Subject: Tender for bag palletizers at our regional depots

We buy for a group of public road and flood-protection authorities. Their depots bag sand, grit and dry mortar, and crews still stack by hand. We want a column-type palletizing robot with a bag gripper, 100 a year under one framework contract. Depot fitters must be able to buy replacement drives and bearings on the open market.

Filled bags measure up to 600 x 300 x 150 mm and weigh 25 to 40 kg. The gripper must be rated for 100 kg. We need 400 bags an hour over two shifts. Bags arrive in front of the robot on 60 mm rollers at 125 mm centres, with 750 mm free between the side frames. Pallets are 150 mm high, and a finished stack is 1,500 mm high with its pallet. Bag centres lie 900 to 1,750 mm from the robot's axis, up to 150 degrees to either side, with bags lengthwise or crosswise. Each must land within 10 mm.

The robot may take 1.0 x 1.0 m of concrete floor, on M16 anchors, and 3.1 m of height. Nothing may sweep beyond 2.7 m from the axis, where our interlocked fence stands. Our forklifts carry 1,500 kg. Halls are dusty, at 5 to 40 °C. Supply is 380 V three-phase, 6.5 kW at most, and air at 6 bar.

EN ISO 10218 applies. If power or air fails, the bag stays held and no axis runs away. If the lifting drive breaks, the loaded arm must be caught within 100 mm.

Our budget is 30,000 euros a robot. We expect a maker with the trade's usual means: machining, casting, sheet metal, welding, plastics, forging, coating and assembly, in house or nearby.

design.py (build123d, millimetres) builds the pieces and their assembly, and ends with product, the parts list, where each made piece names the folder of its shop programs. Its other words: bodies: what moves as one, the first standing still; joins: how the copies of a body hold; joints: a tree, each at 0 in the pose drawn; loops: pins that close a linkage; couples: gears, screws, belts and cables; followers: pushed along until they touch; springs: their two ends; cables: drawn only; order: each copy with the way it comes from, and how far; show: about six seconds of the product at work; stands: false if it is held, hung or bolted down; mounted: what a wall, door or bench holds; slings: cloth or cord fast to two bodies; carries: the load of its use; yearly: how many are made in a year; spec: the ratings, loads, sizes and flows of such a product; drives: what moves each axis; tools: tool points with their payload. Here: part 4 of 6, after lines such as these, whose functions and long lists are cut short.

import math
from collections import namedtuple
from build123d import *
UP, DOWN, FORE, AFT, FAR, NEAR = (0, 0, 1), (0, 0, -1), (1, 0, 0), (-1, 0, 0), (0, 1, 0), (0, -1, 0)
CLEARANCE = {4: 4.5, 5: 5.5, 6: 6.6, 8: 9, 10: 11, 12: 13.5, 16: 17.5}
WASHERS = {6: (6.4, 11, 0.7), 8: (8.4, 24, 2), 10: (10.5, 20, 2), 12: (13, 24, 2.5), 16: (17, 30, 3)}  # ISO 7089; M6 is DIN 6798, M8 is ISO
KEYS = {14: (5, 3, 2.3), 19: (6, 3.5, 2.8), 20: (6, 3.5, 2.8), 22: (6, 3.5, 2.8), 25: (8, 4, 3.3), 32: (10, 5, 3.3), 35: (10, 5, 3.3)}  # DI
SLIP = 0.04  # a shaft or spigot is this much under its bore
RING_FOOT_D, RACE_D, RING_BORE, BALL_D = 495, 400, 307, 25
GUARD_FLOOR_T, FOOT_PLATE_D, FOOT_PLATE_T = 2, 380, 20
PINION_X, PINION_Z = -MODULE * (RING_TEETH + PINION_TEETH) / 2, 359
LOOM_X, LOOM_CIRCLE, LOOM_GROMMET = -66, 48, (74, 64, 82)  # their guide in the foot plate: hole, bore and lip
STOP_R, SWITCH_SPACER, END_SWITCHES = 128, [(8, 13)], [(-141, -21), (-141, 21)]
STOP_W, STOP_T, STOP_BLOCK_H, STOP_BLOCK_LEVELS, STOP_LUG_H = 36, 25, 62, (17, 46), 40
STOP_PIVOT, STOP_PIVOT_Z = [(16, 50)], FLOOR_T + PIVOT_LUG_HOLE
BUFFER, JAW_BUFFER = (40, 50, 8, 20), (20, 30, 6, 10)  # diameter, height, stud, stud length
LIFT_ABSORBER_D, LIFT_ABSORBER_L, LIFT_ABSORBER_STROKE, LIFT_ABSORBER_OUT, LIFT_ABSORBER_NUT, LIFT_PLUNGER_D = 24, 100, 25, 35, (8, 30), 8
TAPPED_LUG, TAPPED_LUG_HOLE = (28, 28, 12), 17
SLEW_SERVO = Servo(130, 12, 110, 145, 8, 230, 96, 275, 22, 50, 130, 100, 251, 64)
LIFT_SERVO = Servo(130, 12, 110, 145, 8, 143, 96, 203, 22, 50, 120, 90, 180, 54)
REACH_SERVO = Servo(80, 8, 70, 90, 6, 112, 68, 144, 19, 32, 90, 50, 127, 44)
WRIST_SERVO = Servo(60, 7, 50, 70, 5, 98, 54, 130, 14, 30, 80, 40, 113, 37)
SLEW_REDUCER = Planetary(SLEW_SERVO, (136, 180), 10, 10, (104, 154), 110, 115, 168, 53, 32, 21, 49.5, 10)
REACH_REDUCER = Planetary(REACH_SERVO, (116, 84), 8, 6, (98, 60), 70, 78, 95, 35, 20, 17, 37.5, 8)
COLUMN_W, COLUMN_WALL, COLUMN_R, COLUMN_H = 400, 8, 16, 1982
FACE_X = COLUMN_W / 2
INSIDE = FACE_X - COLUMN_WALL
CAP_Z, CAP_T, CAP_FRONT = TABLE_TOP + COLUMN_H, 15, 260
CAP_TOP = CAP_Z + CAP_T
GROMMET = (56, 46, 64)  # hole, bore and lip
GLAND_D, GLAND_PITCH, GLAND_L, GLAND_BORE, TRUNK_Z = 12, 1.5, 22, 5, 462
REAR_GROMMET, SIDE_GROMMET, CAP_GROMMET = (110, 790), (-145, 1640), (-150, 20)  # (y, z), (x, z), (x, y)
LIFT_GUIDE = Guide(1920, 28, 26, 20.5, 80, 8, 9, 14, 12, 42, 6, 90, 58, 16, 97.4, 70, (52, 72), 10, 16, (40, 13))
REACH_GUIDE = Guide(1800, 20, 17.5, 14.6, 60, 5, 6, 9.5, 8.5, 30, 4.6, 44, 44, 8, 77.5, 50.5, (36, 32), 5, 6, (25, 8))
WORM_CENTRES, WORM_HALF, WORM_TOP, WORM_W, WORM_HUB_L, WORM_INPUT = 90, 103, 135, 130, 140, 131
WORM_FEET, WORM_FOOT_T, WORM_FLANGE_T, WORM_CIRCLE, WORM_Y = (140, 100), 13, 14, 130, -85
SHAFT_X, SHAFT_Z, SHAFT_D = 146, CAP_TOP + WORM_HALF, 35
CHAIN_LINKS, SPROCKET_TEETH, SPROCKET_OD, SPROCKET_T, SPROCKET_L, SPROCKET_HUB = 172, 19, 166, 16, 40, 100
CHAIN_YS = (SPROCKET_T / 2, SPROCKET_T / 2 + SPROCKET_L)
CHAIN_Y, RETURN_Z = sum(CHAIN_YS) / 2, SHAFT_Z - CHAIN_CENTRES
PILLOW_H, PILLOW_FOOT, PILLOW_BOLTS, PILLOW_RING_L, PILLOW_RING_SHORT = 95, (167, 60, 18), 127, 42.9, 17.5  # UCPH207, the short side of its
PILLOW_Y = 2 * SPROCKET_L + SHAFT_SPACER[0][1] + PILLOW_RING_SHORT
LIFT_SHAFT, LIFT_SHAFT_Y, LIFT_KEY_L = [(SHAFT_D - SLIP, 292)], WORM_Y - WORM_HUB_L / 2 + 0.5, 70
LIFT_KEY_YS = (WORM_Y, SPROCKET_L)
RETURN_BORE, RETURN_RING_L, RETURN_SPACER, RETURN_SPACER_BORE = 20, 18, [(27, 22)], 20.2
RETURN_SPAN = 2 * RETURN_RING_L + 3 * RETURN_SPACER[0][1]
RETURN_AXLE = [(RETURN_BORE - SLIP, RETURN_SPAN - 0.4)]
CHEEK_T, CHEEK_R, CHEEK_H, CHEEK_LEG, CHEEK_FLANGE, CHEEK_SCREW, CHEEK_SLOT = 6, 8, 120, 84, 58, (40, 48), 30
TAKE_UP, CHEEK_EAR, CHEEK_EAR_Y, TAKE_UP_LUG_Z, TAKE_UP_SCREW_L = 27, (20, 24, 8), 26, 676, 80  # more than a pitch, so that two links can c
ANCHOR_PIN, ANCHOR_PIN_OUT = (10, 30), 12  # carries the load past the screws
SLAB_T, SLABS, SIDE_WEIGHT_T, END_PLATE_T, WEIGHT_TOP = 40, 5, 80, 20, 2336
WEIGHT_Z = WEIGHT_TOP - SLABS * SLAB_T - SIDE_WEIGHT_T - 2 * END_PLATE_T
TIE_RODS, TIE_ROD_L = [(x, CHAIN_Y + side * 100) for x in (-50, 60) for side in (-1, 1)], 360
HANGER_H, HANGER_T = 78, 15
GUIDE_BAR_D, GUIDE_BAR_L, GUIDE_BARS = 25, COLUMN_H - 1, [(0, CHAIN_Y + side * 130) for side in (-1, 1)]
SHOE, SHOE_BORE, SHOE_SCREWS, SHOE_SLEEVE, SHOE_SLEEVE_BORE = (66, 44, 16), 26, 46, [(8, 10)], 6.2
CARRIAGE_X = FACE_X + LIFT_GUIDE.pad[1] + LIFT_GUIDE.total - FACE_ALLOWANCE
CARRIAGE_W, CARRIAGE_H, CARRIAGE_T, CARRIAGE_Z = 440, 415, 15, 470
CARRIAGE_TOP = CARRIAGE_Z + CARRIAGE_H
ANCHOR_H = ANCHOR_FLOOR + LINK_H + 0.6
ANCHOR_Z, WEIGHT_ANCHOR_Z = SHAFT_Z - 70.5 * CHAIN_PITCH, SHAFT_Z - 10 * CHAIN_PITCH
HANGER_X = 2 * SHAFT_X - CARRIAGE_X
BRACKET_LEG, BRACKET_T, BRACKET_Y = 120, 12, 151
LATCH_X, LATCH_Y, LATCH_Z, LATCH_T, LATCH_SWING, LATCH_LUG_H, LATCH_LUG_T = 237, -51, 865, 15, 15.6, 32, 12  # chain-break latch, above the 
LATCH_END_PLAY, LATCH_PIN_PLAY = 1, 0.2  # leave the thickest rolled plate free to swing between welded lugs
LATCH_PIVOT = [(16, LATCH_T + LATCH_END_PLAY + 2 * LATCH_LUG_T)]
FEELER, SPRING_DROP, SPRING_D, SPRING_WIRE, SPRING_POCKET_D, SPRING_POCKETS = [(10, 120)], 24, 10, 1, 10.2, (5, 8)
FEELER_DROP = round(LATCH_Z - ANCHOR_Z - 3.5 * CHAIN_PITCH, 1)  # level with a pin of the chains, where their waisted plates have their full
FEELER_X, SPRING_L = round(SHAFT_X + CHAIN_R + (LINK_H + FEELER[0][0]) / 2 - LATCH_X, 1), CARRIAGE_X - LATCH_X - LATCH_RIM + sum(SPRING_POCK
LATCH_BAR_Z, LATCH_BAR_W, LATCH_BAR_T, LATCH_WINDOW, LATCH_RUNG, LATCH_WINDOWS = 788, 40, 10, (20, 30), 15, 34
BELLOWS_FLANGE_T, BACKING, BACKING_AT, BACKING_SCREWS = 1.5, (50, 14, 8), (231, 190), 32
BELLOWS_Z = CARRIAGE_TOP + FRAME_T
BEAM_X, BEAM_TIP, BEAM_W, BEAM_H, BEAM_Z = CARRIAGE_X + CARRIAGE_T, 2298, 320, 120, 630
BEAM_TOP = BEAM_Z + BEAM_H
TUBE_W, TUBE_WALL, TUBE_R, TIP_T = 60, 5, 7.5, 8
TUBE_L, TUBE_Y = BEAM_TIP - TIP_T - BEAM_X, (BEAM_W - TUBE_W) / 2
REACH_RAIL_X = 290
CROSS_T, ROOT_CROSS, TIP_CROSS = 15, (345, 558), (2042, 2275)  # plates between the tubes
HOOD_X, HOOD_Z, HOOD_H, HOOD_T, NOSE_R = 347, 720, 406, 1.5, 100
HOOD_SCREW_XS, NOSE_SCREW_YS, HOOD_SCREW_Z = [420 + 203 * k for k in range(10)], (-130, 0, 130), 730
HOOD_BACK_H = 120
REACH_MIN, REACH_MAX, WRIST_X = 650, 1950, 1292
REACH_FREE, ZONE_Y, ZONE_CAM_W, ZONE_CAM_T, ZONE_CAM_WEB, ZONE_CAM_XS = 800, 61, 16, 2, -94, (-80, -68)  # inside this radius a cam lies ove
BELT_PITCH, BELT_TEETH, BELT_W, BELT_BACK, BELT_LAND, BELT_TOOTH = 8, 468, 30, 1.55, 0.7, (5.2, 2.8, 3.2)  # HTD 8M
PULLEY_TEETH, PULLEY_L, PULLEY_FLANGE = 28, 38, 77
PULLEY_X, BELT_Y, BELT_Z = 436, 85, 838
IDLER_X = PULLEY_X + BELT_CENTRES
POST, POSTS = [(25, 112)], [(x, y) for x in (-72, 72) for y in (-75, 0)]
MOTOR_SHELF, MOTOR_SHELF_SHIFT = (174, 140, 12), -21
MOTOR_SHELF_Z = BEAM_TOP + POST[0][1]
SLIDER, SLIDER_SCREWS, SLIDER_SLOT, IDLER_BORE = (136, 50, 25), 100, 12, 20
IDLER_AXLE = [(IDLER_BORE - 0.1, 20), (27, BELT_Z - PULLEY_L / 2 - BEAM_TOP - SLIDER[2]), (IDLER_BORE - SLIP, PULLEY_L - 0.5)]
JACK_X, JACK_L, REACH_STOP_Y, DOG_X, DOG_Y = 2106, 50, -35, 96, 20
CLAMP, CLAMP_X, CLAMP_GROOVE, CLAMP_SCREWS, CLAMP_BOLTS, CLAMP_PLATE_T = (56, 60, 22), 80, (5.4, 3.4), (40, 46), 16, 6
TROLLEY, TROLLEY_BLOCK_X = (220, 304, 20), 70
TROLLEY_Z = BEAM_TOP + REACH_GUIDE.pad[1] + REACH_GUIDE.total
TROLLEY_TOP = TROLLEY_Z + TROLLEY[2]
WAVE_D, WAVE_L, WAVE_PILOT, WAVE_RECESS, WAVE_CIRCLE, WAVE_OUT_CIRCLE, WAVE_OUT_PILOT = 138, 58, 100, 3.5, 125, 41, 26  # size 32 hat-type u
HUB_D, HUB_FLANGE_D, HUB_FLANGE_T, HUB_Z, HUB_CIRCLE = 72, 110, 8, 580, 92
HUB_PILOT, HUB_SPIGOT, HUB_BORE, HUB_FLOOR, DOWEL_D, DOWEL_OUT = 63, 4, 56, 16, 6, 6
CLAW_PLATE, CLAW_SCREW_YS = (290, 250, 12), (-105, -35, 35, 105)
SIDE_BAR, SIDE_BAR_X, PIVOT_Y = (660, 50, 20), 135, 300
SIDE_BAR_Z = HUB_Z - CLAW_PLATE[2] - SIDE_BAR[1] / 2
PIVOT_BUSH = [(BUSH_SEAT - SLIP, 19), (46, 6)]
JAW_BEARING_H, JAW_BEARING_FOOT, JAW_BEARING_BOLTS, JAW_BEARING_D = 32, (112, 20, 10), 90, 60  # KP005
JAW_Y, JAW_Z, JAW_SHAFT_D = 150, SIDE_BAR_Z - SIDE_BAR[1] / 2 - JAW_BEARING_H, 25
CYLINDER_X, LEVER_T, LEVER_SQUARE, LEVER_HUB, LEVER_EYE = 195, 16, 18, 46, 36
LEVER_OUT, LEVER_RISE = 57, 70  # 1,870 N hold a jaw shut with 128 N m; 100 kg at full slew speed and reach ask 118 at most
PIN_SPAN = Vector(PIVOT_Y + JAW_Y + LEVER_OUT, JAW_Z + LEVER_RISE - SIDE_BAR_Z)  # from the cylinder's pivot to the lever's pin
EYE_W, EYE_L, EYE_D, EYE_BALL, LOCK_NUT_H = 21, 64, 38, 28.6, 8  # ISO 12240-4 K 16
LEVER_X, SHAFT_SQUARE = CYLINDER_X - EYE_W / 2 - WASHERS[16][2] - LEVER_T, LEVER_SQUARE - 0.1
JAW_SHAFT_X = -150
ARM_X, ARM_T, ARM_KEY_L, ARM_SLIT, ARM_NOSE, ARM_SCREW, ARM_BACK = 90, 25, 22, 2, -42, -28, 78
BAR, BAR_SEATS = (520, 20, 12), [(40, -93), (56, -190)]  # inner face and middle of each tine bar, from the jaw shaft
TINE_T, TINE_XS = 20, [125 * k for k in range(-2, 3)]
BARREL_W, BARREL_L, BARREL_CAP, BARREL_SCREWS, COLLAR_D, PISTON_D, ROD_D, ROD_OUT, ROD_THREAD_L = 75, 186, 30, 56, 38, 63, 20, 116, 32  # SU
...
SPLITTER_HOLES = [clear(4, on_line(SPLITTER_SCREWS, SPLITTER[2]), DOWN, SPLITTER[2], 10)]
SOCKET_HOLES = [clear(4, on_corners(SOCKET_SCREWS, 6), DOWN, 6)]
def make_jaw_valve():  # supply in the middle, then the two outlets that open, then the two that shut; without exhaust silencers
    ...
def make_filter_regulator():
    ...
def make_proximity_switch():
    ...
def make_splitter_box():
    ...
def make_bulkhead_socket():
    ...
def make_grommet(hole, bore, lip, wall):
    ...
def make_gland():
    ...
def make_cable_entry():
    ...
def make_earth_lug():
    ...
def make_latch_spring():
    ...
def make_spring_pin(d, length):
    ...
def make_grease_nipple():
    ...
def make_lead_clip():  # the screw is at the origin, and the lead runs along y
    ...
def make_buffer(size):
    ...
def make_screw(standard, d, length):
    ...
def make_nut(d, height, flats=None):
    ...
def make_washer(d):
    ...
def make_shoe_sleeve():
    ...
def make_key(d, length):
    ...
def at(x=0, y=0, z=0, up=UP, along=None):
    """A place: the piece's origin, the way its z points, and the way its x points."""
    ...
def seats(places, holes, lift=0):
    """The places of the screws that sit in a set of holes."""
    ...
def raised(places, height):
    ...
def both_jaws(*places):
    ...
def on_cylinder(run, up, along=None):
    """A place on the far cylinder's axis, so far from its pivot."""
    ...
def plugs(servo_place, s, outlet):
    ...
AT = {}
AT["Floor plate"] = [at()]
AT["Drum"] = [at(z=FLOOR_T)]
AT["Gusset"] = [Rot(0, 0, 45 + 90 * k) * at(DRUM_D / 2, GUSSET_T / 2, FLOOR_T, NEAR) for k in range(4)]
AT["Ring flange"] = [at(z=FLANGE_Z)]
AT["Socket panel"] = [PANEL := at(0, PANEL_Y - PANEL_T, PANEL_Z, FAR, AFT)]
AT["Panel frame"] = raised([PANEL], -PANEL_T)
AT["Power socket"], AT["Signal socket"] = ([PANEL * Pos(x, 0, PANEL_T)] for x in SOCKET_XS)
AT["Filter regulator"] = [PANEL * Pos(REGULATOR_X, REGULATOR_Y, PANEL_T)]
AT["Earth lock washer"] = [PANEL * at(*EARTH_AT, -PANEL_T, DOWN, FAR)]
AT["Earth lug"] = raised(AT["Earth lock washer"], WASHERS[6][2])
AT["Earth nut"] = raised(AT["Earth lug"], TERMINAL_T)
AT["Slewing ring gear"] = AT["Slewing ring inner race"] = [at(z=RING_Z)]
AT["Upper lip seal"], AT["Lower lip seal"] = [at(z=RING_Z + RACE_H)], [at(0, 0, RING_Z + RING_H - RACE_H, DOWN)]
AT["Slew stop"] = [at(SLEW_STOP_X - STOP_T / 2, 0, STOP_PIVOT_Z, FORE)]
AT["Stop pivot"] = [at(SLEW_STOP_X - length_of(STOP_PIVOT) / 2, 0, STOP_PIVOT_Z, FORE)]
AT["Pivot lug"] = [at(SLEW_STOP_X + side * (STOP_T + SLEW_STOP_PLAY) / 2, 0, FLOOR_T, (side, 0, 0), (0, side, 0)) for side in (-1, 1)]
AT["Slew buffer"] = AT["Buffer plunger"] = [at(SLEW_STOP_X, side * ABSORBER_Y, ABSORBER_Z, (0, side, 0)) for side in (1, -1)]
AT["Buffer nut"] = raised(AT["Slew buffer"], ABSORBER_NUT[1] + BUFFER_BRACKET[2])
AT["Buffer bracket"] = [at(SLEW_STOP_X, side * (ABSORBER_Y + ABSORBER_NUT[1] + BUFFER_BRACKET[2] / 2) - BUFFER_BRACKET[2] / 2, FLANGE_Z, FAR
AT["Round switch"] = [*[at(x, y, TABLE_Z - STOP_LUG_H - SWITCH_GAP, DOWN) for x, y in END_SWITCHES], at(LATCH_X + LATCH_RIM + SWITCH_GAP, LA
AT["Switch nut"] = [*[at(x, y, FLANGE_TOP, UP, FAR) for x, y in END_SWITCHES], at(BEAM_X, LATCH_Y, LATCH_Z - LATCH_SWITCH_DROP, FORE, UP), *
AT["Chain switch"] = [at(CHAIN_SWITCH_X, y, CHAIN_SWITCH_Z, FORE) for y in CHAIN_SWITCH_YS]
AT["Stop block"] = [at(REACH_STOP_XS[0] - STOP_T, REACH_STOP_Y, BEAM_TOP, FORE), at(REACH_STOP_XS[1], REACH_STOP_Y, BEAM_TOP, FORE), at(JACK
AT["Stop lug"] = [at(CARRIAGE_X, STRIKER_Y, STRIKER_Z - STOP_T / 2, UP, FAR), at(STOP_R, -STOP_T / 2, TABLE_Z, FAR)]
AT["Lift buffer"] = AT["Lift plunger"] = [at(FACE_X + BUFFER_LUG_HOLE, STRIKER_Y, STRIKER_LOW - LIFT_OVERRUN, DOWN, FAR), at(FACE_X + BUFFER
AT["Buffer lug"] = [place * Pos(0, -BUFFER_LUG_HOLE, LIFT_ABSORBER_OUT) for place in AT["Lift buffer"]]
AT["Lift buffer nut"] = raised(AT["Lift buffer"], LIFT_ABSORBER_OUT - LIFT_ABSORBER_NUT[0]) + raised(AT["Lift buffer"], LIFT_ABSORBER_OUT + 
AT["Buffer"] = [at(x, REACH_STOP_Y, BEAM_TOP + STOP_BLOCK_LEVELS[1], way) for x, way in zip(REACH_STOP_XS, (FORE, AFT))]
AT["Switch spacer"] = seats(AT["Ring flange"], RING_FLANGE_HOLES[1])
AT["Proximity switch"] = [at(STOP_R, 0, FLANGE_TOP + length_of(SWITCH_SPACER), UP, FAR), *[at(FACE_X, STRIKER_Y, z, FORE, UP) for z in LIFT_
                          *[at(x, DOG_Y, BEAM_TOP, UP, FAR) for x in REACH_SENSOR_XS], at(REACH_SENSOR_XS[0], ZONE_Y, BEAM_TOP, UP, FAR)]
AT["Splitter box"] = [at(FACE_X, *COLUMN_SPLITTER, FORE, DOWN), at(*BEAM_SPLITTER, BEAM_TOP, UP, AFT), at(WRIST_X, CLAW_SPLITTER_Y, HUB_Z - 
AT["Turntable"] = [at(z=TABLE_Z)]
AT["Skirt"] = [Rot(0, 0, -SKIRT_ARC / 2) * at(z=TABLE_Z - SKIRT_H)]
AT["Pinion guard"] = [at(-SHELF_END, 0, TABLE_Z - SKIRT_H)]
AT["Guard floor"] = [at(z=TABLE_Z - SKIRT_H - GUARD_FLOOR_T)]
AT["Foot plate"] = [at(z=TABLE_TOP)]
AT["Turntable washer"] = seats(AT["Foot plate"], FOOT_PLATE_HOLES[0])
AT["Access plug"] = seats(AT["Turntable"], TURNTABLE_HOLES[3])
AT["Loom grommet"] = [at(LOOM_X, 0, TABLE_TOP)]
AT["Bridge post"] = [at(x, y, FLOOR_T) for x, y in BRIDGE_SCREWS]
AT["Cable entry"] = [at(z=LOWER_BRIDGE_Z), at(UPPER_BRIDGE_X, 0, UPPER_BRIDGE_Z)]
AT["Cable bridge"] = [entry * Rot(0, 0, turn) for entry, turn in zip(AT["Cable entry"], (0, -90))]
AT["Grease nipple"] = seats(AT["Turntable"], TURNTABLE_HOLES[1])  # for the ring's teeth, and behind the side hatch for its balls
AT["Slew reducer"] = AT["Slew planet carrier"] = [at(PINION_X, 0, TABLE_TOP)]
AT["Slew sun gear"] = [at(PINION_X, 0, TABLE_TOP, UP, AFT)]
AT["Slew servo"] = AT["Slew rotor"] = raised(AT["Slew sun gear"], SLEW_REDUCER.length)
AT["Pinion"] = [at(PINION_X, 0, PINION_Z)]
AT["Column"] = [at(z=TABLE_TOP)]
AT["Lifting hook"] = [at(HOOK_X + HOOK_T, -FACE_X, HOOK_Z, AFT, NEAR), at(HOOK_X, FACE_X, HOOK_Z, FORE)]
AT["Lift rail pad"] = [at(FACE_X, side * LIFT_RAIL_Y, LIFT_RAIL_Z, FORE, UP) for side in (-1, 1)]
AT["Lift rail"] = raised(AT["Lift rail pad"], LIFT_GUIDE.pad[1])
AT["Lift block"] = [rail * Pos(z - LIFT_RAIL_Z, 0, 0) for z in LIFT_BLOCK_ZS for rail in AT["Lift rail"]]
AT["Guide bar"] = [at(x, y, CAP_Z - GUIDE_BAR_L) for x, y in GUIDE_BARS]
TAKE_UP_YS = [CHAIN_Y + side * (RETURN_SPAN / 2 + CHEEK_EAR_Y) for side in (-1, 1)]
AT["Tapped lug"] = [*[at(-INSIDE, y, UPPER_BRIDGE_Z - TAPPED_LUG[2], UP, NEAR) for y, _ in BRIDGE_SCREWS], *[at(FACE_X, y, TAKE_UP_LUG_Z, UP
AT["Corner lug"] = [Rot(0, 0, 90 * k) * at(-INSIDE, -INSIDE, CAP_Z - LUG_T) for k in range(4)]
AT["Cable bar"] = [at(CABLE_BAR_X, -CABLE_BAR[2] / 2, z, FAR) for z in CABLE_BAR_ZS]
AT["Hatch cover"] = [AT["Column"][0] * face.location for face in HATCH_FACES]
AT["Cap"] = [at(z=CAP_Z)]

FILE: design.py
AT["Wall grommet"] = [at(-INSIDE, *REAR_GROMMET, AFT), at(SIDE_GROMMET[0], INSIDE, SIDE_GROMMET[1], FAR)]
AT["Cap grommet"] = [at(*CAP_GROMMET, CAP_Z)]
AT["Trunk gland"] = [at(INSIDE, COLUMN_SPLITTER[0], TRUNK_Z, AFT)]
# Lift drive
AT["Worm gearbox"] = AT["Worm wheel"] = [at(SHAFT_X, WORM_Y, SHAFT_Z, NEAR)]
AT["Lift servo"] = AT["Lift rotor"] = AT["Worm"] = [at(SHAFT_X - WORM_INPUT, WORM_Y, SHAFT_Z + WORM_CENTRES, AFT, UP)]
AT["Gearbox nut"] = seats(AT["Cap"], CAP_HOLES[1], WORM_FOOT_T)
AT["Lift shaft"] = [at(SHAFT_X, LIFT_SHAFT_Y, SHAFT_Z, FAR)]
AT["Lift key"] = [at(SHAFT_X + SHAFT_D / 2 - KEYS[SHAFT_D][1], y, SHAFT_Z, FORE) for y in LIFT_KEY_YS]
AT["Shaft spacer"] = [at(SHAFT_X, y, SHAFT_Z, FAR) for y in (WORM_Y + WORM_HUB_L / 2, 2 * SPROCKET_L)]
AT["Drive sprocket"] = [at(SHAFT_X, y, SHAFT_Z, NEAR) for y in CHAIN_YS]
AT["Bearing pad"] = [at(SHAFT_X, PILLOW_Y, CAP_TOP)]
AT["Pillow block"] = [at(SHAFT_X, PILLOW_Y, SHAFT_Z - PILLOW_H)]
AT["Pillow block ring"] = [at(SHAFT_X, PILLOW_Y, SHAFT_Z, FAR)]
AT["Pillow washer"] = [AT["Pillow block"][0] * Pos(*p) for p in on_line(PILLOW_BOLTS, PILLOW_FOOT[2])]
AT["End washer"] = [at(PINION_X, 0, PINION_Z, DOWN), at(SHAFT_X, WORM_Y - WORM_HUB_L / 2, SHAFT_Z, NEAR), at(SHAFT_X, PILLOW_Y + PILLOW_RING_L - PILLOW_RING_SHORT, SHAFT_Z, FAR)]
AT["Lift chain"] = [at(SHAFT_X, y, SHAFT_Z, FAR, DOWN) for y in CHAIN_YS]
AT["Return sprocket"] = [at(SHAFT_X, y, RETURN_Z, NEAR, AFT) for y in CHAIN_YS]
AT["Return bearing ring"] = AT["Return sprocket"]
AT["Return axle"] = [at(SHAFT_X, CHAIN_Y - length_of(RETURN_AXLE) / 2, RETURN_Z, FAR)]
AT["Return spacer"] = [at(SHAFT_X, CHAIN_Y - RETURN_SPAN / 2 + k * SPROCKET_L, RETURN_Z, FAR) for k in range(3)]
AT["Return cheek"] = [at(FACE_X, CHAIN_Y + side * RETURN_SPAN / 2, RETURN_Z - side * CHEEK_H / 2, (0, 0, side)) for side in (-1, 1)]
AT["Cheek ear"] = [at(FACE_X + CHEEK_T + CHEEK_EAR[0] / 2, y, RETURN_Z + CHEEK_H / 2 - CHEEK_EAR[2]) for y in TAKE_UP_YS]
AT["Tension nut"] = seats(AT["Tapped lug"][2:], TAPPED_LUG_HOLES[0])
AT["Cheek washer"] = seats(AT["Column"], COLUMN_HOLES[0], CHEEK_T)
AT["Chain anchor"] = [at(CARRIAGE_X, CHAIN_Y, ANCHOR_Z, AFT, UP), at(HANGER_X, CHAIN_Y, WEIGHT_ANCHOR_Z, FORE, UP)]
AT["Chain keeper"] = raised(AT["Chain anchor"], ANCHOR_H)
AT["Anchor pin"] = raised(AT["Chain anchor"], -ANCHOR_PIN_OUT)
# Counterweight
AT["Weight plate"] = [at(z=WEIGHT_Z), at(z=WEIGHT_TOP - END_PLATE_T)]
AT["Weight slab"] = [at(z=WEIGHT_Z + END_PLATE_T + k * SLAB_T) for k in range(SLABS)]
AT["Side weight"] = [at(z=WEIGHT_TOP - END_PLATE_T - SIDE_WEIGHT_T), at(0, 2 * CHAIN_Y, WEIGHT_TOP - END_PLATE_T, DOWN)]
AT["Weight hanger"] = [at(HANGER_X - HANGER_T, CHAIN_Y, WEIGHT_TOP - END_PLATE_T, FORE)]
AT["Tie rod nut"] = [at(x, y, z, way) for z, way in ((WEIGHT_TOP, UP), (WEIGHT_Z, DOWN)) for x, y in TIE_RODS]
AT["Guide shoe"] = [at(x, y, z, way) for z, way in ((WEIGHT_TOP, UP), (WEIGHT_Z, DOWN)) for x, y in GUIDE_BARS]
AT["Shoe sleeve"] = seats(AT["Guide shoe"], GUIDE_SHOE_HOLES[0], -length_of(SHOE_SLEEVE))
# Carriage, beam and hood
AT["Carriage plate"] = [at(CARRIAGE_X, 0, CARRIAGE_Z, FORE)]
AT["Beam bracket"] = [at(BEAM_X, side * BRACKET_Y + BRACKET_T / 2, BEAM_Z, NEAR) for side in (-1, 1)]
LATCH_SIDE = LATCH_Y - length_of(LATCH_PIVOT) / 2
AT["Latch lug"] = [at(CARRIAGE_X, y, LATCH_Z, FAR, DOWN) for y in (LATCH_SIDE, LATCH_Y + (LATCH_T + LATCH_END_PLAY) / 2)]
AT["Latch pivot"] = [at(LATCH_X, LATCH_SIDE, LATCH_Z, FAR)]
AT["Fall latch"] = [at(LATCH_X, LATCH_Y + LATCH_T / 2, LATCH_Z, NEAR)]
AT["Latch feeler"] = [at(LATCH_X + FEELER_X, LATCH_Y - LATCH_T / 2, LATCH_Z - FEELER_DROP, FAR)]
SPRING_ENDS = [(CARRIAGE_X + SPRING_POCKETS[1] - run, LATCH_Y, LATCH_Z - SPRING_DROP) for run in (0, SPRING_L)]
AT["Latch spring"] = [at(*SPRING_ENDS[0], AFT)]
AT["Latch bar"] = [at(FACE_X, LATCH_Y, LATCH_BAR_Z, FORE)]
AT["Bellows frame"] = [at(FACE_X, 0, CARRIAGE_TOP)]
AT["Bellows"] = [at(FACE_X, 0, BELLOWS_Z)]
AT["Bellows backing"] = [at(BACKING_AT[0], side * BACKING_AT[1], CAP_Z - BELLOWS_FLANGE_T - BACKING[2]) for side in (-1, 1)]
AT["Tip plate"] = [at(BEAM_TIP - TIP_T, 0, BEAM_Z + BEAM_H / 2, FORE)]
AT["Beam tube"] = [at(BEAM_X, side * TUBE_Y, BEAM_Z + BEAM_H / 2) for side in (-1, 1)]
AT["Root cross plate"], AT["Tip cross plate"] = ([at(x, 0, BEAM_TOP - CROSS_T)] for x in (ROOT_CROSS_X, TIP_CROSS_X))
AT["Reach rail pad"] = [at(REACH_RAIL_X, side * TUBE_Y, BEAM_TOP) for side in (-1, 1)]

AT["Reach rail"] = raised(AT["Reach rail pad"], REACH_GUIDE.pad[1])
AT["Reach block"] = [rail * Pos(WRIST_X + side * TROLLEY_BLOCK_X - REACH_RAIL_X, 0, 0) for side in (-1, 1) for rail in AT["Reach rail"]]
AT["Hood side"] = [at(HOOD_X, y, HOOD_Z, NEAR) for y in (-BEAM_W / 2, BEAM_W / 2 + HOOD_T)]
AT["Hood top"] = [at(HOOD_X, BEAM_W / 2, HOOD_Z, NEAR)]
AT["Hood back"] = [at(HOOD_X, 0, HOOD_Z + HOOD_H - HOOD_T - HOOD_BACK_H / 2, FORE)]
# Reach drive
AT["Shelf post"] = [at(PULLEY_X + x, BELT_Y + y, BEAM_TOP) for x, y in POSTS]
AT["Motor shelf"] = [at(PULLEY_X, BELT_Y, MOTOR_SHELF_Z)]
AT["Reach reducer"] = AT["Reach planet carrier"] = raised(AT["Motor shelf"], MOTOR_SHELF[2])
AT["Reach sun gear"] = [AT["Reach reducer"][0] * Rot(0, 0, -90)]
AT["Reach servo"] = AT["Reach rotor"] = raised(AT["Reach sun gear"], REACH_REDUCER.length)
AT["Drive pulley"] = [at(PULLEY_X, BELT_Y, BELT_Z)]
AT["Reach belt"] = raised(AT["Drive pulley"], -BELT_W / 2)
AT["Idler pulley"] = AT["Idler bearing ring"] = [at(IDLER_X, BELT_Y, BELT_Z)]
AT["Idler slider"] = [at(IDLER_X, BELT_Y, BEAM_TOP)]
AT["Idler axle"] = raised(AT["Idler slider"], SLIDER[2] - IDLER_AXLE[0][1])
AT["Slider washer"] = seats(AT["Tip cross plate"], TIP_CROSS_PLATE_HOLES[0], SLIDER[2])
AT["Shaft washer"] = [at(PULLEY_X, BELT_Y, BELT_Z - PULLEY_L / 2, DOWN), at(IDLER_X, BELT_Y, BELT_Z + PULLEY_L / 2), *both_jaws(at(LEVER_X + LEVER_T, JAW_Y, JAW_Z, FORE))]
AT["Lock nut"] = [at(JACK_X - STOP_T / 2, BELT_Y, BEAM_TOP + STOP_BLOCK_LEVELS[0], AFT), *[at(WRIST_X + side * DOG_X, DOG_Y, TROLLEY_Z, DOWN) for side in (-1, 1)]]
# Cable ways
AT["Tray post"] = [at(x, TRAY_Y, BEAM_TOP) for x in TRAY_POST_XS]
AT["Cable tray"] = [at(TRAY_X, TRAY_Y, TRAY_Z, FORE)]
AT["Reach cable chain"] = [at(*REACH_LOOP, NEAR)]
AT["Reach tow arm"] = [at(WRIST_X + REACH_TOW_X - TOW_W / 2, TOW_WEB_Y, TROLLEY_TOP, FORE)]
AT["Lift cable chain"] = [at(*LIFT_LOOP, NEAR, DOWN)]
AT["Lift tow arm"] = [at(BEAM_X, CARRIAGE_W / 2, LIFT_TOW_Z - TOW_W / 2)]
AT["Carrier tab"] = [at(LIFT_LOOP[0] - LIFT_CARRIER.radius - LIFT_CARRIER.height / 2, FACE_X + TAB[0] / 2, LIFT_LOOP[2] + LIFT_CARRIER.fixed - CARRIER_SCREW, AFT)]
AT["Lead clip"] = [at(FACE_X, CLIP_Y, z, FORE, NEAR) for z in CLIP_ZS] + [at(x, TUBE_Y - TUBE_W / 2, HOOD_SCREW_Z, NEAR, UP) for x in HOOD_SCREW_XS[2:7]]
# Trolley and wrist
BELT_SQUEEZE = 0.2
AT["Trolley"] = AT["Wrist reducer"] = AT["Flexspline"] = [at(WRIST_X, 0, TROLLEY_Z)]
AT["Wave generator"] = [at(WRIST_X, 0, TROLLEY_Z, UP, FAR)]
AT["Wrist servo"] = AT["Wrist rotor"] = raised(AT["Wave generator"], TROLLEY[2])
AT["Belt clamp"] = [at(WRIST_X + CLAMP_X, CLAMP_FACE_Y + CLAMP[2], BELT_Z, NEAR)]
AT["Clamp plate"] = raised(AT["Belt clamp"], CLAMP[2] + BELT_LAND + BELT_BACK - BELT_SQUEEZE)
AT["Zone cam"] = [at(WRIST_X, ZONE_Y + ZONE_CAM_W / 2, TROLLEY_Z - ZONE_CAM_H, NEAR)]
AT["Motor plug"] = [*plugs(AT["Slew servo"][0], SLEW_SERVO, NEAR), *plugs(AT["Lift servo"][0], LIFT_SERVO, FAR), *plugs(AT["Reach servo"][0], REACH_SERVO, NEAR), *plugs(AT["Wrist servo"][0], WRIST_SERVO, FAR)]
AT["Wrist hub"] = [at(WRIST_X, 0, HUB_Z - HUB_SPIGOT)]
# Claw
AT["Claw plate"] = [at(WRIST_X, 0, HUB_Z - CLAW_PLATE[2])]
AT["Hub dowel"] = [at(WRIST_X, HUB_CIRCLE / 2, HUB_Z - CLAW_PLATE[2]), at(WRIST_X, WAVE_OUT_CIRCLE / 2, TROLLEY_Z - WAVE_L + DOWEL_OUT, DOWN)]
AT["Jaw valve"] = [at(WRIST_X, VALVE_Y, HUB_Z)]
AT["Side bar"] = both_jaws(at(SIDE_BAR_X - SIDE_BAR[2] / 2, 0, SIDE_BAR_Z, FORE))
AT["Pivot bush"] = both_jaws(*[at(SIDE_BAR_X + side * (SIDE_BAR[2] / 2 - PIVOT_BUSH[0][1]), -side * PIVOT_Y, SIDE_BAR_Z, (side, 0, 0)) for side in (1, -1)])
AT["Pivot spacer"] = both_jaws(at(PIVOT_SPACER_X, -PIVOT_Y, SIDE_BAR_Z, FORE))
AT["Jaw buffer"] = both_jaws(at(SIDE_BAR_X, JAW_BUFFER_Y, SIDE_BAR_Z - SIDE_BAR[1] / 2, DOWN))
AT["Jaw bearing"] = both_jaws(*[at(side * SIDE_BAR_X, JAW_Y, JAW_Z + JAW_BEARING_H, DOWN, FAR) for side in (-1, 1)])
AT["Jaw bearing ring"] = both_jaws(*[at(side * SIDE_BAR_X, JAW_Y, JAW_Z, (side, 0, 0), DOWN) for side in (-1, 1)])
AT["Jaw shaft"] = both_jaws(at(JAW_SHAFT_X, JAW_Y, JAW_Z, FORE))
AT["Arm key"] = both_jaws(*[at(side * ARM_X, JAW_Y + JAW_SHAFT_D / 2 - KEYS[JAW_SHAFT_D][1], JAW_Z, FAR) for side in (-1, 1)])
AT["Swing arm"] = both_jaws(*[at(side * ARM_X - ARM_T / 2, JAW_Y, JAW_Z, FORE) for side in (-1, 1)])
AT["Tine bar"] = both_jaws(*[at(0, JAW_Y + y, JAW_Z + z, FAR) for y, z in BAR_SEATS])
AT["Tine"] = both_jaws(*[at(x - TINE_T / 2, JAW_Y, JAW_Z, FORE) for x in TINE_XS])
AT["Jaw lever"] = both_jaws(at(LEVER_X, JAW_Y, JAW_Z, FORE))
LEVER_PIN = (JAW_Y + LEVER_OUT, JAW_Z + LEVER_RISE)
AT["Cylinder barrel"] = AT["Cylinder rod"] = both_jaws(on_cylinder(BARREL_RUN, FAR, AFT))
AT["Flow control"], AT["Check valve"] = ([barrel * at(*p, FAR) for barrel in AT["Cylinder barrel"]] for p in BARREL_PORTS)
AT["Reed switch"] = [barrel * Pos(0, BARREL_W / 2 - 2, z) for barrel in AT["Cylinder barrel"] for z in REED_ZS]
AT["Tail plate"] = both_jaws(on_cylinder(BARREL_RUN - BARREL_L, NEAR))
AT["Tail rod"] = both_jaws(on_cylinder(TAIL_RUN + length_of(TAIL_ROD[:2]), NEAR))
AT["Rod end"] = AT["Rod end ball"] = both_jaws(on_cylinder(PIN_SPAN.length, FORE, FAR), on_cylinder(0, FORE, NEAR))
AT["Rod nut"] = [eye * at(-EYE_L, 0, 0, AFT) for eye in AT["Rod end"]]
AT["Pivot washer"] = both_jaws(at(LEVER_X + LEVER_T, *LEVER_PIN, FORE), at(SIDE_BAR_X - SIDE_BAR[2] / 2, -PIVOT_Y, SIDE_BAR_Z, AFT))
AT["Pivot nut"] = raised(AT["Pivot washer"][1::2], WASHERS[16][2])

# Screws; all but the earth screw are set with medium thread lock, and so are their nuts: standard, thread, length, places
CAP_HEAD, BUTTON, FLAT_HEAD, HEXAGON, GRUB = "ISO4762", "ISO7380", "ISO10642", "ISO4017", "ISO4026"
SCREWS = {
    "Ring screw": (CAP_HEAD, 16, 65, seats(AT["Slewing ring gear"], OUTER_RING_HOLES[0])),
    "Turntable screw": (CAP_HEAD, 16, 65, raised(AT["Turntable washer"], WASHERS[16][2])),
    "Panel screw": (BUTTON, 6, 12, seats(AT["Socket panel"], SOCKET_PANEL_HOLES[2])),
    "Stop set screw": (GRUB, 5, 10, seats(AT["Slew stop"], SLEW_STOP_HOLES[1], 10 - SLEW_STOP_WALL)),
    "Socket screw": (CAP_HEAD, 4, 12, seats(AT["Power socket"] + AT["Signal socket"], SOCKET_HOLES[0])),
    "Regulator screw": (BUTTON, 5, 10, seats(AT["Filter regulator"], REGULATOR_HOLES[0])),
    "Earth screw": (BUTTON, 6, 16, seats(AT["Panel frame"], PANEL_FRAME_HOLES[1])),
    "Home switch screw": (CAP_HEAD, 4, 25, seats(AT["Proximity switch"][:1], SENSOR_HOLES[0])),
    "Switch screw": (CAP_HEAD, 4, 12, seats(AT["Proximity switch"][1:], SENSOR_HOLES[0])),
    "Clip screw": (BUTTON, 5, 8, raised(AT["Lead clip"], 2 * CLIP_T)),
    "Splitter screw": (CAP_HEAD, 4, 12, seats(AT["Splitter box"], SPLITTER_HOLES[0])),
    "Hatch screw": (BUTTON, 6, 10, seats(AT["Hatch cover"], HATCH_COVER_HOLES[0])),
    "Bridge screw": (CAP_HEAD, 8, 16, seats(AT["Cable bridge"], CABLE_BRIDGE_HOLES[0])),
    "Slew reducer screw": (CAP_HEAD, 10, 25, seats(AT["Slew reducer"], planetary_holes(SLEW_REDUCER)[0])),
    "Slew servo screw": (CAP_HEAD, 8, 25, seats(AT["Slew servo"], servo_holes(SLEW_SERVO)[0])),
    "End screw": (FLAT_HEAD, 10, 25, seats(AT["End washer"], END_WASHER_HOLES[0])),
    "Lift rail screw": (CAP_HEAD, 8, 25, seats(AT["Lift rail"], rail_holes(LIFT_GUIDE))),
    "Cap screw": (FLAT_HEAD, 12, 35, seats(AT["Cap"], CAP_HOLES[0])),
    "Guide bar screw": (FLAT_HEAD, 10, 30, seats(AT["Cap"], CAP_HOLES[4])),
    "Gearbox stud": ("ROD", 12, 40, seats(AT["Cap"], CAP_HOLES[1], 40 - CAP_T)),
    "Pillow bolt": (HEXAGON, 12, 45, raised(AT["Pillow washer"], WASHERS[12][2])),
    "Lift servo screw": (CAP_HEAD, 8, 25, seats(AT["Lift servo"], servo_holes(LIFT_SERVO)[0])),
    "Axle screw": (CAP_HEAD, 10, 20, seats(AT["Return cheek"], RETURN_CHEEK_HOLES[0])),
    "Cheek screw": (CAP_HEAD, 8, 16, raised(AT["Cheek washer"], WASHERS[8][2])),
    "Tension screw": (HEXAGON, 8, TAKE_UP_SCREW_L, [at(FACE_X + TAPPED_LUG_HOLE, y, RETURN_Z + CHEEK_H / 2 + TAKE_UP_SCREW_L) for y in TAKE_UP_YS]),
    "Keeper screw": (CAP_HEAD, 6, 40, seats(AT["Chain anchor"], CHAIN_ANCHOR_HOLES[1])),
    "Anchor screw": (CAP_HEAD, 8, 65, seats(AT["Carriage plate"], CARRIAGE_PLATE_HOLES[2]) + seats(AT["Weight hanger"], WEIGHT_HANGER_HOLES[0])),
    "Tie rod": ("ROD", 16, TIE_ROD_L, [at(x, y, (WEIGHT_Z + WEIGHT_TOP + TIE_ROD_L) / 2) for x, y in TIE_RODS]),
    "Shoe screw": (CAP_HEAD, 6, 25, seats(AT["Guide shoe"], GUIDE_SHOE_HOLES[0])),
    "Carriage screw": (CAP_HEAD, 10, 30, seats(AT["Carriage plate"], CARRIAGE_PLATE_HOLES[0])),
    "Latch set screw": (GRUB, 5, 6, [seat for holes, wall in zip(FALL_LATCH_HOLES[2:4], LATCH_WALLS) for seat in seats(AT["Fall latch"], holes, 6 - wall)]),
    "Frame screw": (BUTTON, 6, 12, seats(AT["Bellows frame"], BELLOWS_FRAME_HOLES[0])),
    "Bellows foot screw": (BUTTON, 5, 10, seats(AT["Bellows frame"], BELLOWS_FRAME_HOLES[1])),
    "Bellows head screw": (FLAT_HEAD, 5, 25, seats(AT["Cap"], CAP_HOLES[3])),
    "Reach rail screw": (CAP_HEAD, 5, 16, seats(AT["Reach rail"], rail_holes(REACH_GUIDE))),
    "Hood screw": (BUTTON, 5, 8, [at(x, side * (BEAM_W / 2 + HOOD_T), HOOD_SCREW_Z, (0, side, 0)) for side in (-1, 1) for x in HOOD_SCREW_XS] + seats(AT["Hood top"], HOOD_TOP_HOLES[0])),
    "Shelf screw": (CAP_HEAD, 10, 140, seats(AT["Motor shelf"], MOTOR_SHELF_HOLES[0])),
    "Reach reducer screw": (CAP_HEAD, 6, 16, seats(AT["Reach reducer"], planetary_holes(REACH_REDUCER)[0])),
    "Reach servo screw": (CAP_HEAD, 6, 16, seats(AT["Reach servo"], servo_holes(REACH_SERVO)[0])),
    "Shaft screw": (CAP_HEAD, 8, 16, raised(AT["Shaft washer"], WASHERS[8][2])),
    "Slider screw": (CAP_HEAD, 10, 40, raised(AT["Slider washer"], WASHERS[10][2])),
    "Jack screw": (HEXAGON, 8, JACK_L, [at(IDLER_X - SLIDER[0] / 2 - JACK_L, BELT_Y, BEAM_TOP + STOP_BLOCK_LEVELS[0], AFT)]),
    "Switch dog": (HEXAGON, 8, 30, raised(AT["Lock nut"][1:], 19)),  # set to pass 2 over its switch
    "Tray screw": (BUTTON, 6, 12, seats(AT["Cable tray"], CABLE_TRAY_HOLES[0])),
    "Tow arm screw": (BUTTON, 6, 16, seats(AT["Lift tow arm"], LIFT_TOW_ARM_HOLES[0]) + seats(AT["Reach tow arm"], REACH_TOW_ARM_HOLES[0])),
    "Tab screw": (BUTTON, 5, 16, seats(AT["Carrier tab"], CARRIER_TAB_HOLES[0])),
    "Cable chain screw": (BUTTON, 5, 8, seats(AT["Lift tow arm"], LIFT_TOW_ARM_HOLES[1], CARRIER_WALL)
                          + seats(AT["Cable tray"], CABLE_TRAY_HOLES[1]) + seats(AT["Reach tow arm"], REACH_TOW_ARM_HOLES[1], CARRIER_WALL)),

    "Trolley screw": (CAP_HEAD, 5, 20, seats(AT["Trolley"], TROLLEY_HOLES[0])),
    "Zone cam screw": (CAP_HEAD, 4, 12, seats(AT["Zone cam"], ZONE_CAM_HOLES[0])),
    "Wrist reducer screw": (CAP_HEAD, 6, 25, seats(AT["Trolley"], TROLLEY_HOLES[1])),
    "Wrist servo screw": (CAP_HEAD, 5, 16, seats(AT["Wrist servo"], servo_holes(WRIST_SERVO)[0])),
    "Wave generator screw": (CAP_HEAD, 5, 12, seats(AT["Wave generator"], WAVE_GENERATOR_HOLES[0])),
    "Clamp bolt": (CAP_HEAD, 6, 70, seats(AT["Belt clamp"], BELT_CLAMP_HOLES[1])),
    "Clamp screw": (CAP_HEAD, 5, 20, seats(AT["Clamp plate"], CLAMP_PLATE_HOLES[0])),
    "Hub screw": (CAP_HEAD, 8, 25, seats(AT["Flexspline"], FLEXSPLINE_HOLES[0], HUB_FLOOR)),
    "Flange screw": (CAP_HEAD, 8, 20, seats(AT["Claw plate"], CLAW_PLATE_HOLES[1], HUB_FLANGE_T)),
    "Side bar screw": (CAP_HEAD, 8, 25, seats(AT["Claw plate"], CLAW_PLATE_HOLES[0])),
    "Valve screw": (CAP_HEAD, 4, 30, seats(AT["Jaw valve"], VALVE_HOLES[0])),
    "Bush screw": (CAP_HEAD, 4, 12, seats(AT["Pivot bush"], PIVOT_BUSH_HOLES[0])),
    "Jaw bearing screw": (CAP_HEAD, 8, 25, [bearing * Pos(*p) for bearing in AT["Jaw bearing"] for p in on_line(JAW_BEARING_BOLTS, JAW_BEARING_FOOT[2])]),
    "Collar set screw": (GRUB, 5, 6, seats(AT["Jaw bearing ring"], JAW_RING_HOLES[0], (JAW_SHAFT_D - SLIP - JAW_RING_D) / 2 + 3)),
    "Arm clamp screw": (CAP_HEAD, 8, 45, seats(AT["Swing arm"], SWING_ARM_HOLES[2])),
    "Arm screw": (CAP_HEAD, 6, 16, [seat for arm in AT["Swing arm"] for holes in SWING_ARM_HOLES[:2] for seat in seats([arm], holes)]),
    "Tine screw": (CAP_HEAD, 6, 16, seats(AT["Tine bar"], TINE_BAR_HOLES[0])),
    "Tail plate screw": (CAP_HEAD, 8, 30, seats(AT["Tail plate"], TAIL_PLATE_HOLES[0])),
    "Lever bolt": (CAP_HEAD, 16, 40, raised(AT["Rod end"][::2], EYE_W / 2)),
    "Tail bolt": (CAP_HEAD, 16, 100, raised(AT["Rod end"][1::2], EYE_W / 2)),
}
AT.update({name: screw[3] for name, screw in SCREWS.items()})


def copies(name, piece=None):
    piece = piece or make_screw(*SCREWS[name][:3])
    return [place * piece for place in AT[name]]


if __name__ == "__main__":
    assembly = Compound(children=[
        *copies("Floor plate", make_floor_plate()),  # Floor plate
        *copies("Drum", make_drum()),  # Drum
        *copies("Gusset", make_gusset()),  # Gusset
        *copies("Ring flange", make_ring_flange()),  # Ring flange
        *copies("Panel frame", make_panel_frame()),  # Panel frame
        *copies("Socket panel", make_socket_panel()),  # Socket panel
        *copies("Power socket", make_bulkhead_socket()),  # Power socket
        *copies("Signal socket", make_bulkhead_socket()),  # Signal socket
        *copies("Filter regulator", make_filter_regulator()),  # Filter regulator
        *copies("Earth lock washer", make_washer(6)),  # Earth lock washer
        *copies("Earth lug", make_earth_lug()),  # Earth lug
        *copies("Earth nut", make_nut(6, 5.2)),  # Earth nut
        *copies("Slewing ring gear", make_slewing_ring_gear()),  # Slewing ring gear
        *copies("Slewing ring inner race", make_slewing_ring_inner_race()),  # Slewing ring inner race
        *copies("Upper lip seal", make_lip_seal(RACE_D - 2, RACE_D + 16)),  # Upper lip seal
        *copies("Lower lip seal", make_lip_seal(RACE_D + 2, RACE_D - 16)),  # Lower lip seal
        *copies("Slew stop", make_slew_stop()),  # Slew stop
        *copies("Pivot lug", make_pivot_lug()),  # Pivot lug
        *copies("Stop pivot", round_piece(STOP_PIVOT)),  # Stop pivot
        *copies("Buffer bracket", make_buffer_bracket()),  # Buffer bracket
        *copies("Slew buffer", make_slew_buffer()),  # Slew buffer
        *copies("Buffer plunger", make_buffer_plunger()),  # Buffer plunger
        *copies("Buffer nut", make_buffer_nut()),  # Buffer nut
        *copies("Stop block", make_stop_block()),  # Stop block
        *copies("Stop lug", make_stop_lug()),  # Stop lug
        *copies("Buffer lug", make_buffer_lug()),  # Buffer lug
        *copies("Lift buffer", make_lift_buffer()),  # Lift buffer
        *copies("Lift plunger", make_lift_plunger()),  # Lift plunger
        *copies("Lift buffer nut", make_nut(LIFT_ABSORBER_D, *LIFT_ABSORBER_NUT)),  # Lift buffer nut
        *copies("Buffer", make_buffer(BUFFER)),  # Buffer
        *copies("Switch spacer", round_piece(SWITCH_SPACER, CLEARANCE[4])),  # Switch spacer
        *copies("Proximity switch", make_proximity_switch()),  # Proximity switch
        *copies("Round switch", make_round_switch()),  # Round switch
        *copies("Chain switch", make_chain_switch()),  # Chain switch
        *copies("Switch nut", make_nut(12, 6)),  # Switch nut
        *copies("Splitter box", make_splitter_box()),  # Splitter box
        *copies("Turntable", make_turntable()),  # Turntable
        *copies("Skirt", make_skirt()),  # Skirt
        *copies("Pinion guard", make_pinion_guard()),  # Pinion guard
        *copies("Guard floor", make_guard_floor()),  # Guard floor
        *copies("Foot plate", make_foot_plate()),  # Foot plate
        *copies("Turntable washer", make_washer(16)),  # Turntable washer
        *copies("Access plug", make_access_plug()),  # Access plug
        *copies("Loom grommet", make_grommet(*LOOM_GROMMET, FOOT_PLATE_T)),  # Loom grommet
        *copies("Bridge post", make_bridge_post()),  # Bridge post
        *copies("Cable bridge", make_cable_bridge()),  # Cable bridge
        *copies("Cable entry", make_cable_entry()),  # Cable entry
        *copies("Grease nipple", make_grease_nipple()),  # Grease nipple
        *copies("Slew reducer", make_planetary_housing(SLEW_REDUCER)),  # Slew reducer
        *copies("Slew planet carrier", make_planetary_carrier(SLEW_REDUCER)),  # Slew planet carrier
        *copies("Slew sun gear", make_planetary_sun(SLEW_REDUCER)),  # Slew sun gear
        *copies("Slew servo", make_servo_case(SLEW_SERVO)),  # Slew servo
        *copies("Slew rotor", make_servo_rotor(SLEW_SERVO)),  # Slew rotor
        *copies("Pinion", make_pinion()),  # Pinion
        *copies("Column", make_column()),  # Column
        *copies("Lifting hook", make_lifting_hook()),  # Lifting hook
        *copies("Lift rail pad", make_lift_rail_pad()),  # Lift rail pad
        *copies("Lift rail", make_rail(LIFT_GUIDE)),  # Lift rail
        *copies("Lift block", make_rail_block(LIFT_GUIDE)),  # Lift block
        *copies("Guide bar", make_guide_bar()),  # Guide bar
        *copies("Tapped lug", make_tapped_lug()),  # Tapped lug
        *copies("Corner lug", make_corner_lug()),  # Corner lug
        *copies("Cable bar", make_cable_bar()),  # Cable bar
        *copies("Hatch cover", make_hatch_cover()),  # Hatch cover
        *copies("Cap", make_cap()),  # Cap
        *copies("Wall grommet", make_grommet(*GROMMET, COLUMN_WALL)),  # Wall grommet
        *copies("Cap grommet", make_grommet(*GROMMET, CAP_T)),  # Cap grommet
        *copies("Trunk gland", make_gland()),  # Trunk gland
        *copies("Worm gearbox", make_worm_housing()),  # Worm gearbox
        *copies("Worm wheel", make_worm_wheel()),  # Worm wheel
        *copies("Lift servo", make_servo_case(LIFT_SERVO)),  # Lift servo
        *copies("Lift rotor", make_servo_rotor(LIFT_SERVO)),  # Lift rotor
        *copies("Worm", make_worm()),  # Worm
        *copies("Gearbox nut", make_nut(12, 10.8)),  # Gearbox nut
        *copies("Lift shaft", make_lift_shaft()),  # Lift shaft
        *copies("Lift key", make_key(SHAFT_D, LIFT_KEY_L)),  # Lift key
        *copies("Shaft spacer", make_shaft_spacer()),  # Shaft spacer
        *copies("Drive sprocket", make_drive_sprocket()),  # Drive sprocket
        *copies("Bearing pad", make_bearing_pad()),  # Bearing pad
        *copies("Pillow block", make_pillow_block()),  # Pillow block
        *copies("Pillow block ring", make_inner_ring(SHAFT_D, PILLOW_RING_D, PILLOW_RING_L, PILLOW_RING_SHORT)),  # Pillow block ring
        *copies("Pillow washer", make_washer(12)),  # Pillow washer
        *copies("End washer", make_end_washer()),  # End washer
        *copies("Lift chain", make_lift_chain()),  # Lift chain
        *copies("Return sprocket", make_return_sprocket()),  # Return sprocket
        *copies("Return bearing ring", make_inner_ring(RETURN_BORE, IDLER_RING_D, RETURN_RING_L)),  # Return bearing ring
        *copies("Return axle", make_return_axle()),  # Return axle
        *copies("Return spacer", make_return_spacer()),  # Return spacer
        *copies("Return cheek", make_return_cheek()),  # Return cheek
        *copies("Cheek ear", make_cheek_ear()),  # Cheek ear
        *copies("Tension nut", make_nut(8, 6.8)),  # Tension nut
        *copies("Cheek washer", make_washer(8)),  # Cheek washer
        *copies("Chain anchor", make_chain_anchor()),  # Chain anchor
        *copies("Chain keeper", make_chain_keeper()),  # Chain keeper
        *copies("Anchor pin", make_spring_pin(*ANCHOR_PIN)),  # Anchor pin
        *copies("Weight plate", make_weight_plate()),  # Weight plate
        *copies("Weight slab", make_weight_slab()),  # Weight slab
        *copies("Side weight", make_side_weight()),  # Side weight
        *copies("Weight hanger", make_weight_hanger()),  # Weight hanger
        *copies("Tie rod nut", make_nut(16, 14.8)),  # Tie rod nut
        *copies("Guide shoe", make_guide_shoe()),  # Guide shoe
        *copies("Shoe sleeve", make_shoe_sleeve()),  # Shoe sleeve
        *copies("Carriage plate", make_carriage_plate()),  # Carriage plate
        *copies("Beam bracket", make_beam_bracket()),  # Beam bracket
        *copies("Latch lug", make_latch_lug()),  # Latch lug
        *copies("Latch pivot", round_piece(LATCH_PIVOT)),  # Latch pivot
        *copies("Fall latch", make_fall_latch()),  # Fall latch
        *copies("Latch feeler", round_piece(FEELER)),  # Latch feeler
        *copies("Latch spring", make_latch_spring()),  # Latch spring
        *copies("Latch bar", make_latch_bar()),  # Latch bar
        *copies("Bellows frame", make_bellows_frame()),  # Bellows frame
        *copies("Bellows", make_bellows()),  # Bellows
        *copies("Bellows backing", make_bellows_backing()),  # Bellows backing
        *copies("Tip plate", make_tip_plate()),  # Tip plate
        *copies("Beam tube", make_beam_tube()),  # Beam tube
        *copies("Root cross plate", make_root_cross_plate()),  # Root cross plate
        *copies("Tip cross plate", make_tip_cross_plate()),  # Tip cross plate
        *copies("Reach rail pad", make_reach_rail_pad()),  # Reach rail pad
        *copies("Reach rail", make_rail(REACH_GUIDE)),  # Reach rail
        *copies("Reach block", make_rail_block(REACH_GUIDE)),  # Reach block
        *copies("Hood side", make_hood_side()),  # Hood side
        *copies("Hood top", make_hood_top()),  # Hood top
        *copies("Hood back", make_hood_back()),  # Hood back
        *copies("Shelf post", make_shelf_post()),  # Shelf post
        *copies("Motor shelf", make_motor_shelf()),  # Motor shelf
        *copies("Reach reducer", make_planetary_housing(REACH_REDUCER)),  # Reach reducer
        *copies("Reach planet carrier", make_planetary_carrier(REACH_REDUCER)),  # Reach planet carrier
        *copies("Reach sun gear", make_planetary_sun(REACH_REDUCER)),  # Reach sun gear
        *copies("Reach servo", make_servo_case(REACH_SERVO)),  # Reach servo
        *copies("Reach rotor", make_servo_rotor(REACH_SERVO)),  # Reach rotor
        *copies("Drive pulley", make_drive_pulley()),  # Drive pulley
        *copies("Reach belt", make_reach_belt()),  # Reach belt
        *copies("Idler pulley", make_idler_pulley()),  # Idler pulley
        *copies("Idler bearing ring", make_inner_ring(IDLER_BORE, IDLER_RING_D, PULLEY_L)),  # Idler bearing ring
        *copies("Idler slider", make_idler_slider()),  # Idler slider

        *copies("Idler axle", make_idler_axle()),  # Idler axle
        *copies("Slider washer", make_washer(10)),  # Slider washer
        *copies("Shaft washer", make_washer(8)),  # Shaft washer
        *copies("Lock nut", make_nut(8, 6.8)),  # Lock nut
        *copies("Tray post", make_tray_post()),  # Tray post
        *copies("Cable tray", make_cable_tray()),  # Cable tray
        *copies("Reach cable chain", make_cable_carrier(REACH_CARRIER)),  # Reach cable chain
        *copies("Reach tow arm", make_reach_tow_arm()),  # Reach tow arm
        *copies("Lift cable chain", make_cable_carrier(LIFT_CARRIER)),  # Lift cable chain
        *copies("Lift tow arm", make_lift_tow_arm()),  # Lift tow arm
        *copies("Carrier tab", make_carrier_tab()),  # Carrier tab
        *copies("Lead clip", make_lead_clip()),  # Lead clip
        *copies("Trolley", make_trolley()),  # Trolley
        *copies("Wrist reducer", make_wave_housing()),  # Wrist reducer
        *copies("Flexspline", make_flexspline()),  # Flexspline
        *copies("Wave generator", make_wave_generator()),  # Wave generator
        *copies("Wrist servo", make_servo_case(WRIST_SERVO)),  # Wrist servo
        *copies("Wrist rotor", make_servo_rotor(WRIST_SERVO)),  # Wrist rotor
        *copies("Belt clamp", make_belt_clamp()),  # Belt clamp
        *copies("Clamp plate", make_clamp_plate()),  # Clamp plate
        *copies("Zone cam", make_zone_cam()),  # Zone cam
        *copies("Motor plug", make_motor_plug()),  # Motor plug
        *copies("Wrist hub", make_wrist_hub()),  # Wrist hub
        *copies("Claw plate", make_claw_plate()),  # Claw plate
        *copies("Hub dowel", make_spring_pin(DOWEL_D, CLAW_PLATE[2] + HUB_FLANGE_T)),  # Hub dowel
        *copies("Jaw valve", make_jaw_valve()),  # Jaw valve
        *copies("Side bar", make_side_bar()),  # Side bar
        *copies("Pivot bush", make_pivot_bush()),  # Pivot bush
        *copies("Pivot spacer", make_pivot_spacer()),  # Pivot spacer
        *copies("Jaw buffer", make_buffer(JAW_BUFFER)),  # Jaw buffer
        *copies("Jaw bearing", make_jaw_bearing()),  # Jaw bearing
        *copies("Jaw bearing ring", make_jaw_bearing_ring()),  # Jaw bearing ring
        *copies("Jaw shaft", make_jaw_shaft()),  # Jaw shaft
        *copies("Arm key", make_key(JAW_SHAFT_D, ARM_KEY_L)),  # Arm key
        *copies("Swing arm", make_swing_arm()),  # Swing arm
        *copies("Tine bar", make_tine_bar()),  # Tine bar
        *copies("Tine", make_tine()),  # Tine
        *copies("Jaw lever", make_jaw_lever()),  # Jaw lever
        *copies("Cylinder barrel", make_cylinder_barrel()),  # Cylinder barrel
        *copies("Cylinder rod", make_cylinder_rod()),  # Cylinder rod
        *copies("Flow control", make_flow_control()),  # Flow control
        *copies("Check valve", make_check_valve()),  # Check valve
        *copies("Reed switch", make_reed_switch()),  # Reed switch
        *copies("Tail plate", make_tail_plate()),  # Tail plate
        *copies("Tail rod", make_tail_rod()),  # Tail rod
        *copies("Rod end", make_rod_end()),  # Rod end
        *copies("Rod end ball", make_rod_end_ball()),  # Rod end ball
        *copies("Rod nut", make_nut(16, LOCK_NUT_H)),  # Rod nut
        *copies("Pivot washer", make_washer(16)),  # Pivot washer
        *copies("Pivot nut", make_nut(16, 14.8)),  # Pivot nut
        *copies("Ring screw"),  # Ring screw
        *copies("Turntable screw"),  # Turntable screw
        *copies("Panel screw"),  # Panel screw
        *copies("Stop set screw"),  # Stop set screw
        *copies("Socket screw"),  # Socket screw
        *copies("Regulator screw"),  # Regulator screw
        *copies("Earth screw"),  # Earth screw
        *copies("Home switch screw"),  # Home switch screw
        *copies("Switch screw"),  # Switch screw
        *copies("Clip screw"),  # Clip screw
        *copies("Splitter screw"),  # Splitter screw
        *copies("Hatch screw"),  # Hatch screw
        *copies("Bridge screw"),  # Bridge screw
        *copies("Slew reducer screw"),  # Slew reducer screw
        *copies("Slew servo screw"),  # Slew servo screw
        *copies("End screw"),  # End screw
        *copies("Lift rail screw"),  # Lift rail screw
        *copies("Cap screw"),  # Cap screw
        *copies("Guide bar screw"),  # Guide bar screw
        *copies("Gearbox stud"),  # Gearbox stud
        *copies("Pillow bolt"),  # Pillow bolt
        *copies("Lift servo screw"),  # Lift servo screw
        *copies("Axle screw"),  # Axle screw
        *copies("Cheek screw"),  # Cheek screw
        *copies("Tension screw"),  # Tension screw
        *copies("Keeper screw"),  # Keeper screw
        *copies("Anchor screw"),  # Anchor screw
        *copies("Tie rod"),  # Tie rod
        *copies("Shoe screw"),  # Shoe screw
        *copies("Carriage screw"),  # Carriage screw
        *copies("Latch set screw"),  # Latch set screw
        *copies("Frame screw"),  # Frame screw
        *copies("Bellows foot screw"),  # Bellows foot screw
        *copies("Bellows head screw"),  # Bellows head screw
        *copies("Reach rail screw"),  # Reach rail screw
        *copies("Hood screw"),  # Hood screw
        *copies("Shelf screw"),  # Shelf screw
        *copies("Reach reducer screw"),  # Reach reducer screw
        *copies("Reach servo screw"),  # Reach servo screw
        *copies("Shaft screw"),  # Shaft screw
        *copies("Slider screw"),  # Slider screw
        *copies("Jack screw"),  # Jack screw
        *copies("Switch dog"),  # Switch dog
        *copies("Tray screw"),  # Tray screw
        *copies("Tow arm screw"),  # Tow arm screw
        *copies("Tab screw"),  # Tab screw
        *copies("Cable chain screw"),  # Cable chain screw
        *copies("Trolley screw"),  # Trolley screw
        *copies("Zone cam screw"),  # Zone cam screw
        *copies("Wrist reducer screw"),  # Wrist reducer screw
        *copies("Wrist servo screw"),  # Wrist servo screw
        *copies("Wave generator screw"),  # Wave generator screw
        *copies("Clamp bolt"),  # Clamp bolt
        *copies("Clamp screw"),  # Clamp screw
        *copies("Hub screw"),  # Hub screw
        *copies("Flange screw"),  # Flange screw
        *copies("Side bar screw"),  # Side bar screw
        *copies("Valve screw"),  # Valve screw
        *copies("Bush screw"),  # Bush screw
        *copies("Jaw bearing screw"),  # Jaw bearing screw
        *copies("Collar set screw"),  # Collar set screw
        *copies("Arm clamp screw"),  # Arm clamp screw
        *copies("Arm screw"),  # Arm screw
        *copies("Tine screw"),  # Tine screw
        *copies("Tail plate screw"),  # Tail plate screw
        *copies("Lever bolt"),  # Lever bolt
        *copies("Tail bolt"),  # Tail bolt
    ])


def every(*names):
    """The copies of these pieces; a name with a number is that one copy."""
    return [copy for name in names for copy in ([f"{name}-{k + 1}" for k in range(len(AT[name]))] if name in AT else [name])]


def some(name, first, last):
    return every(name)[first - 1:last]
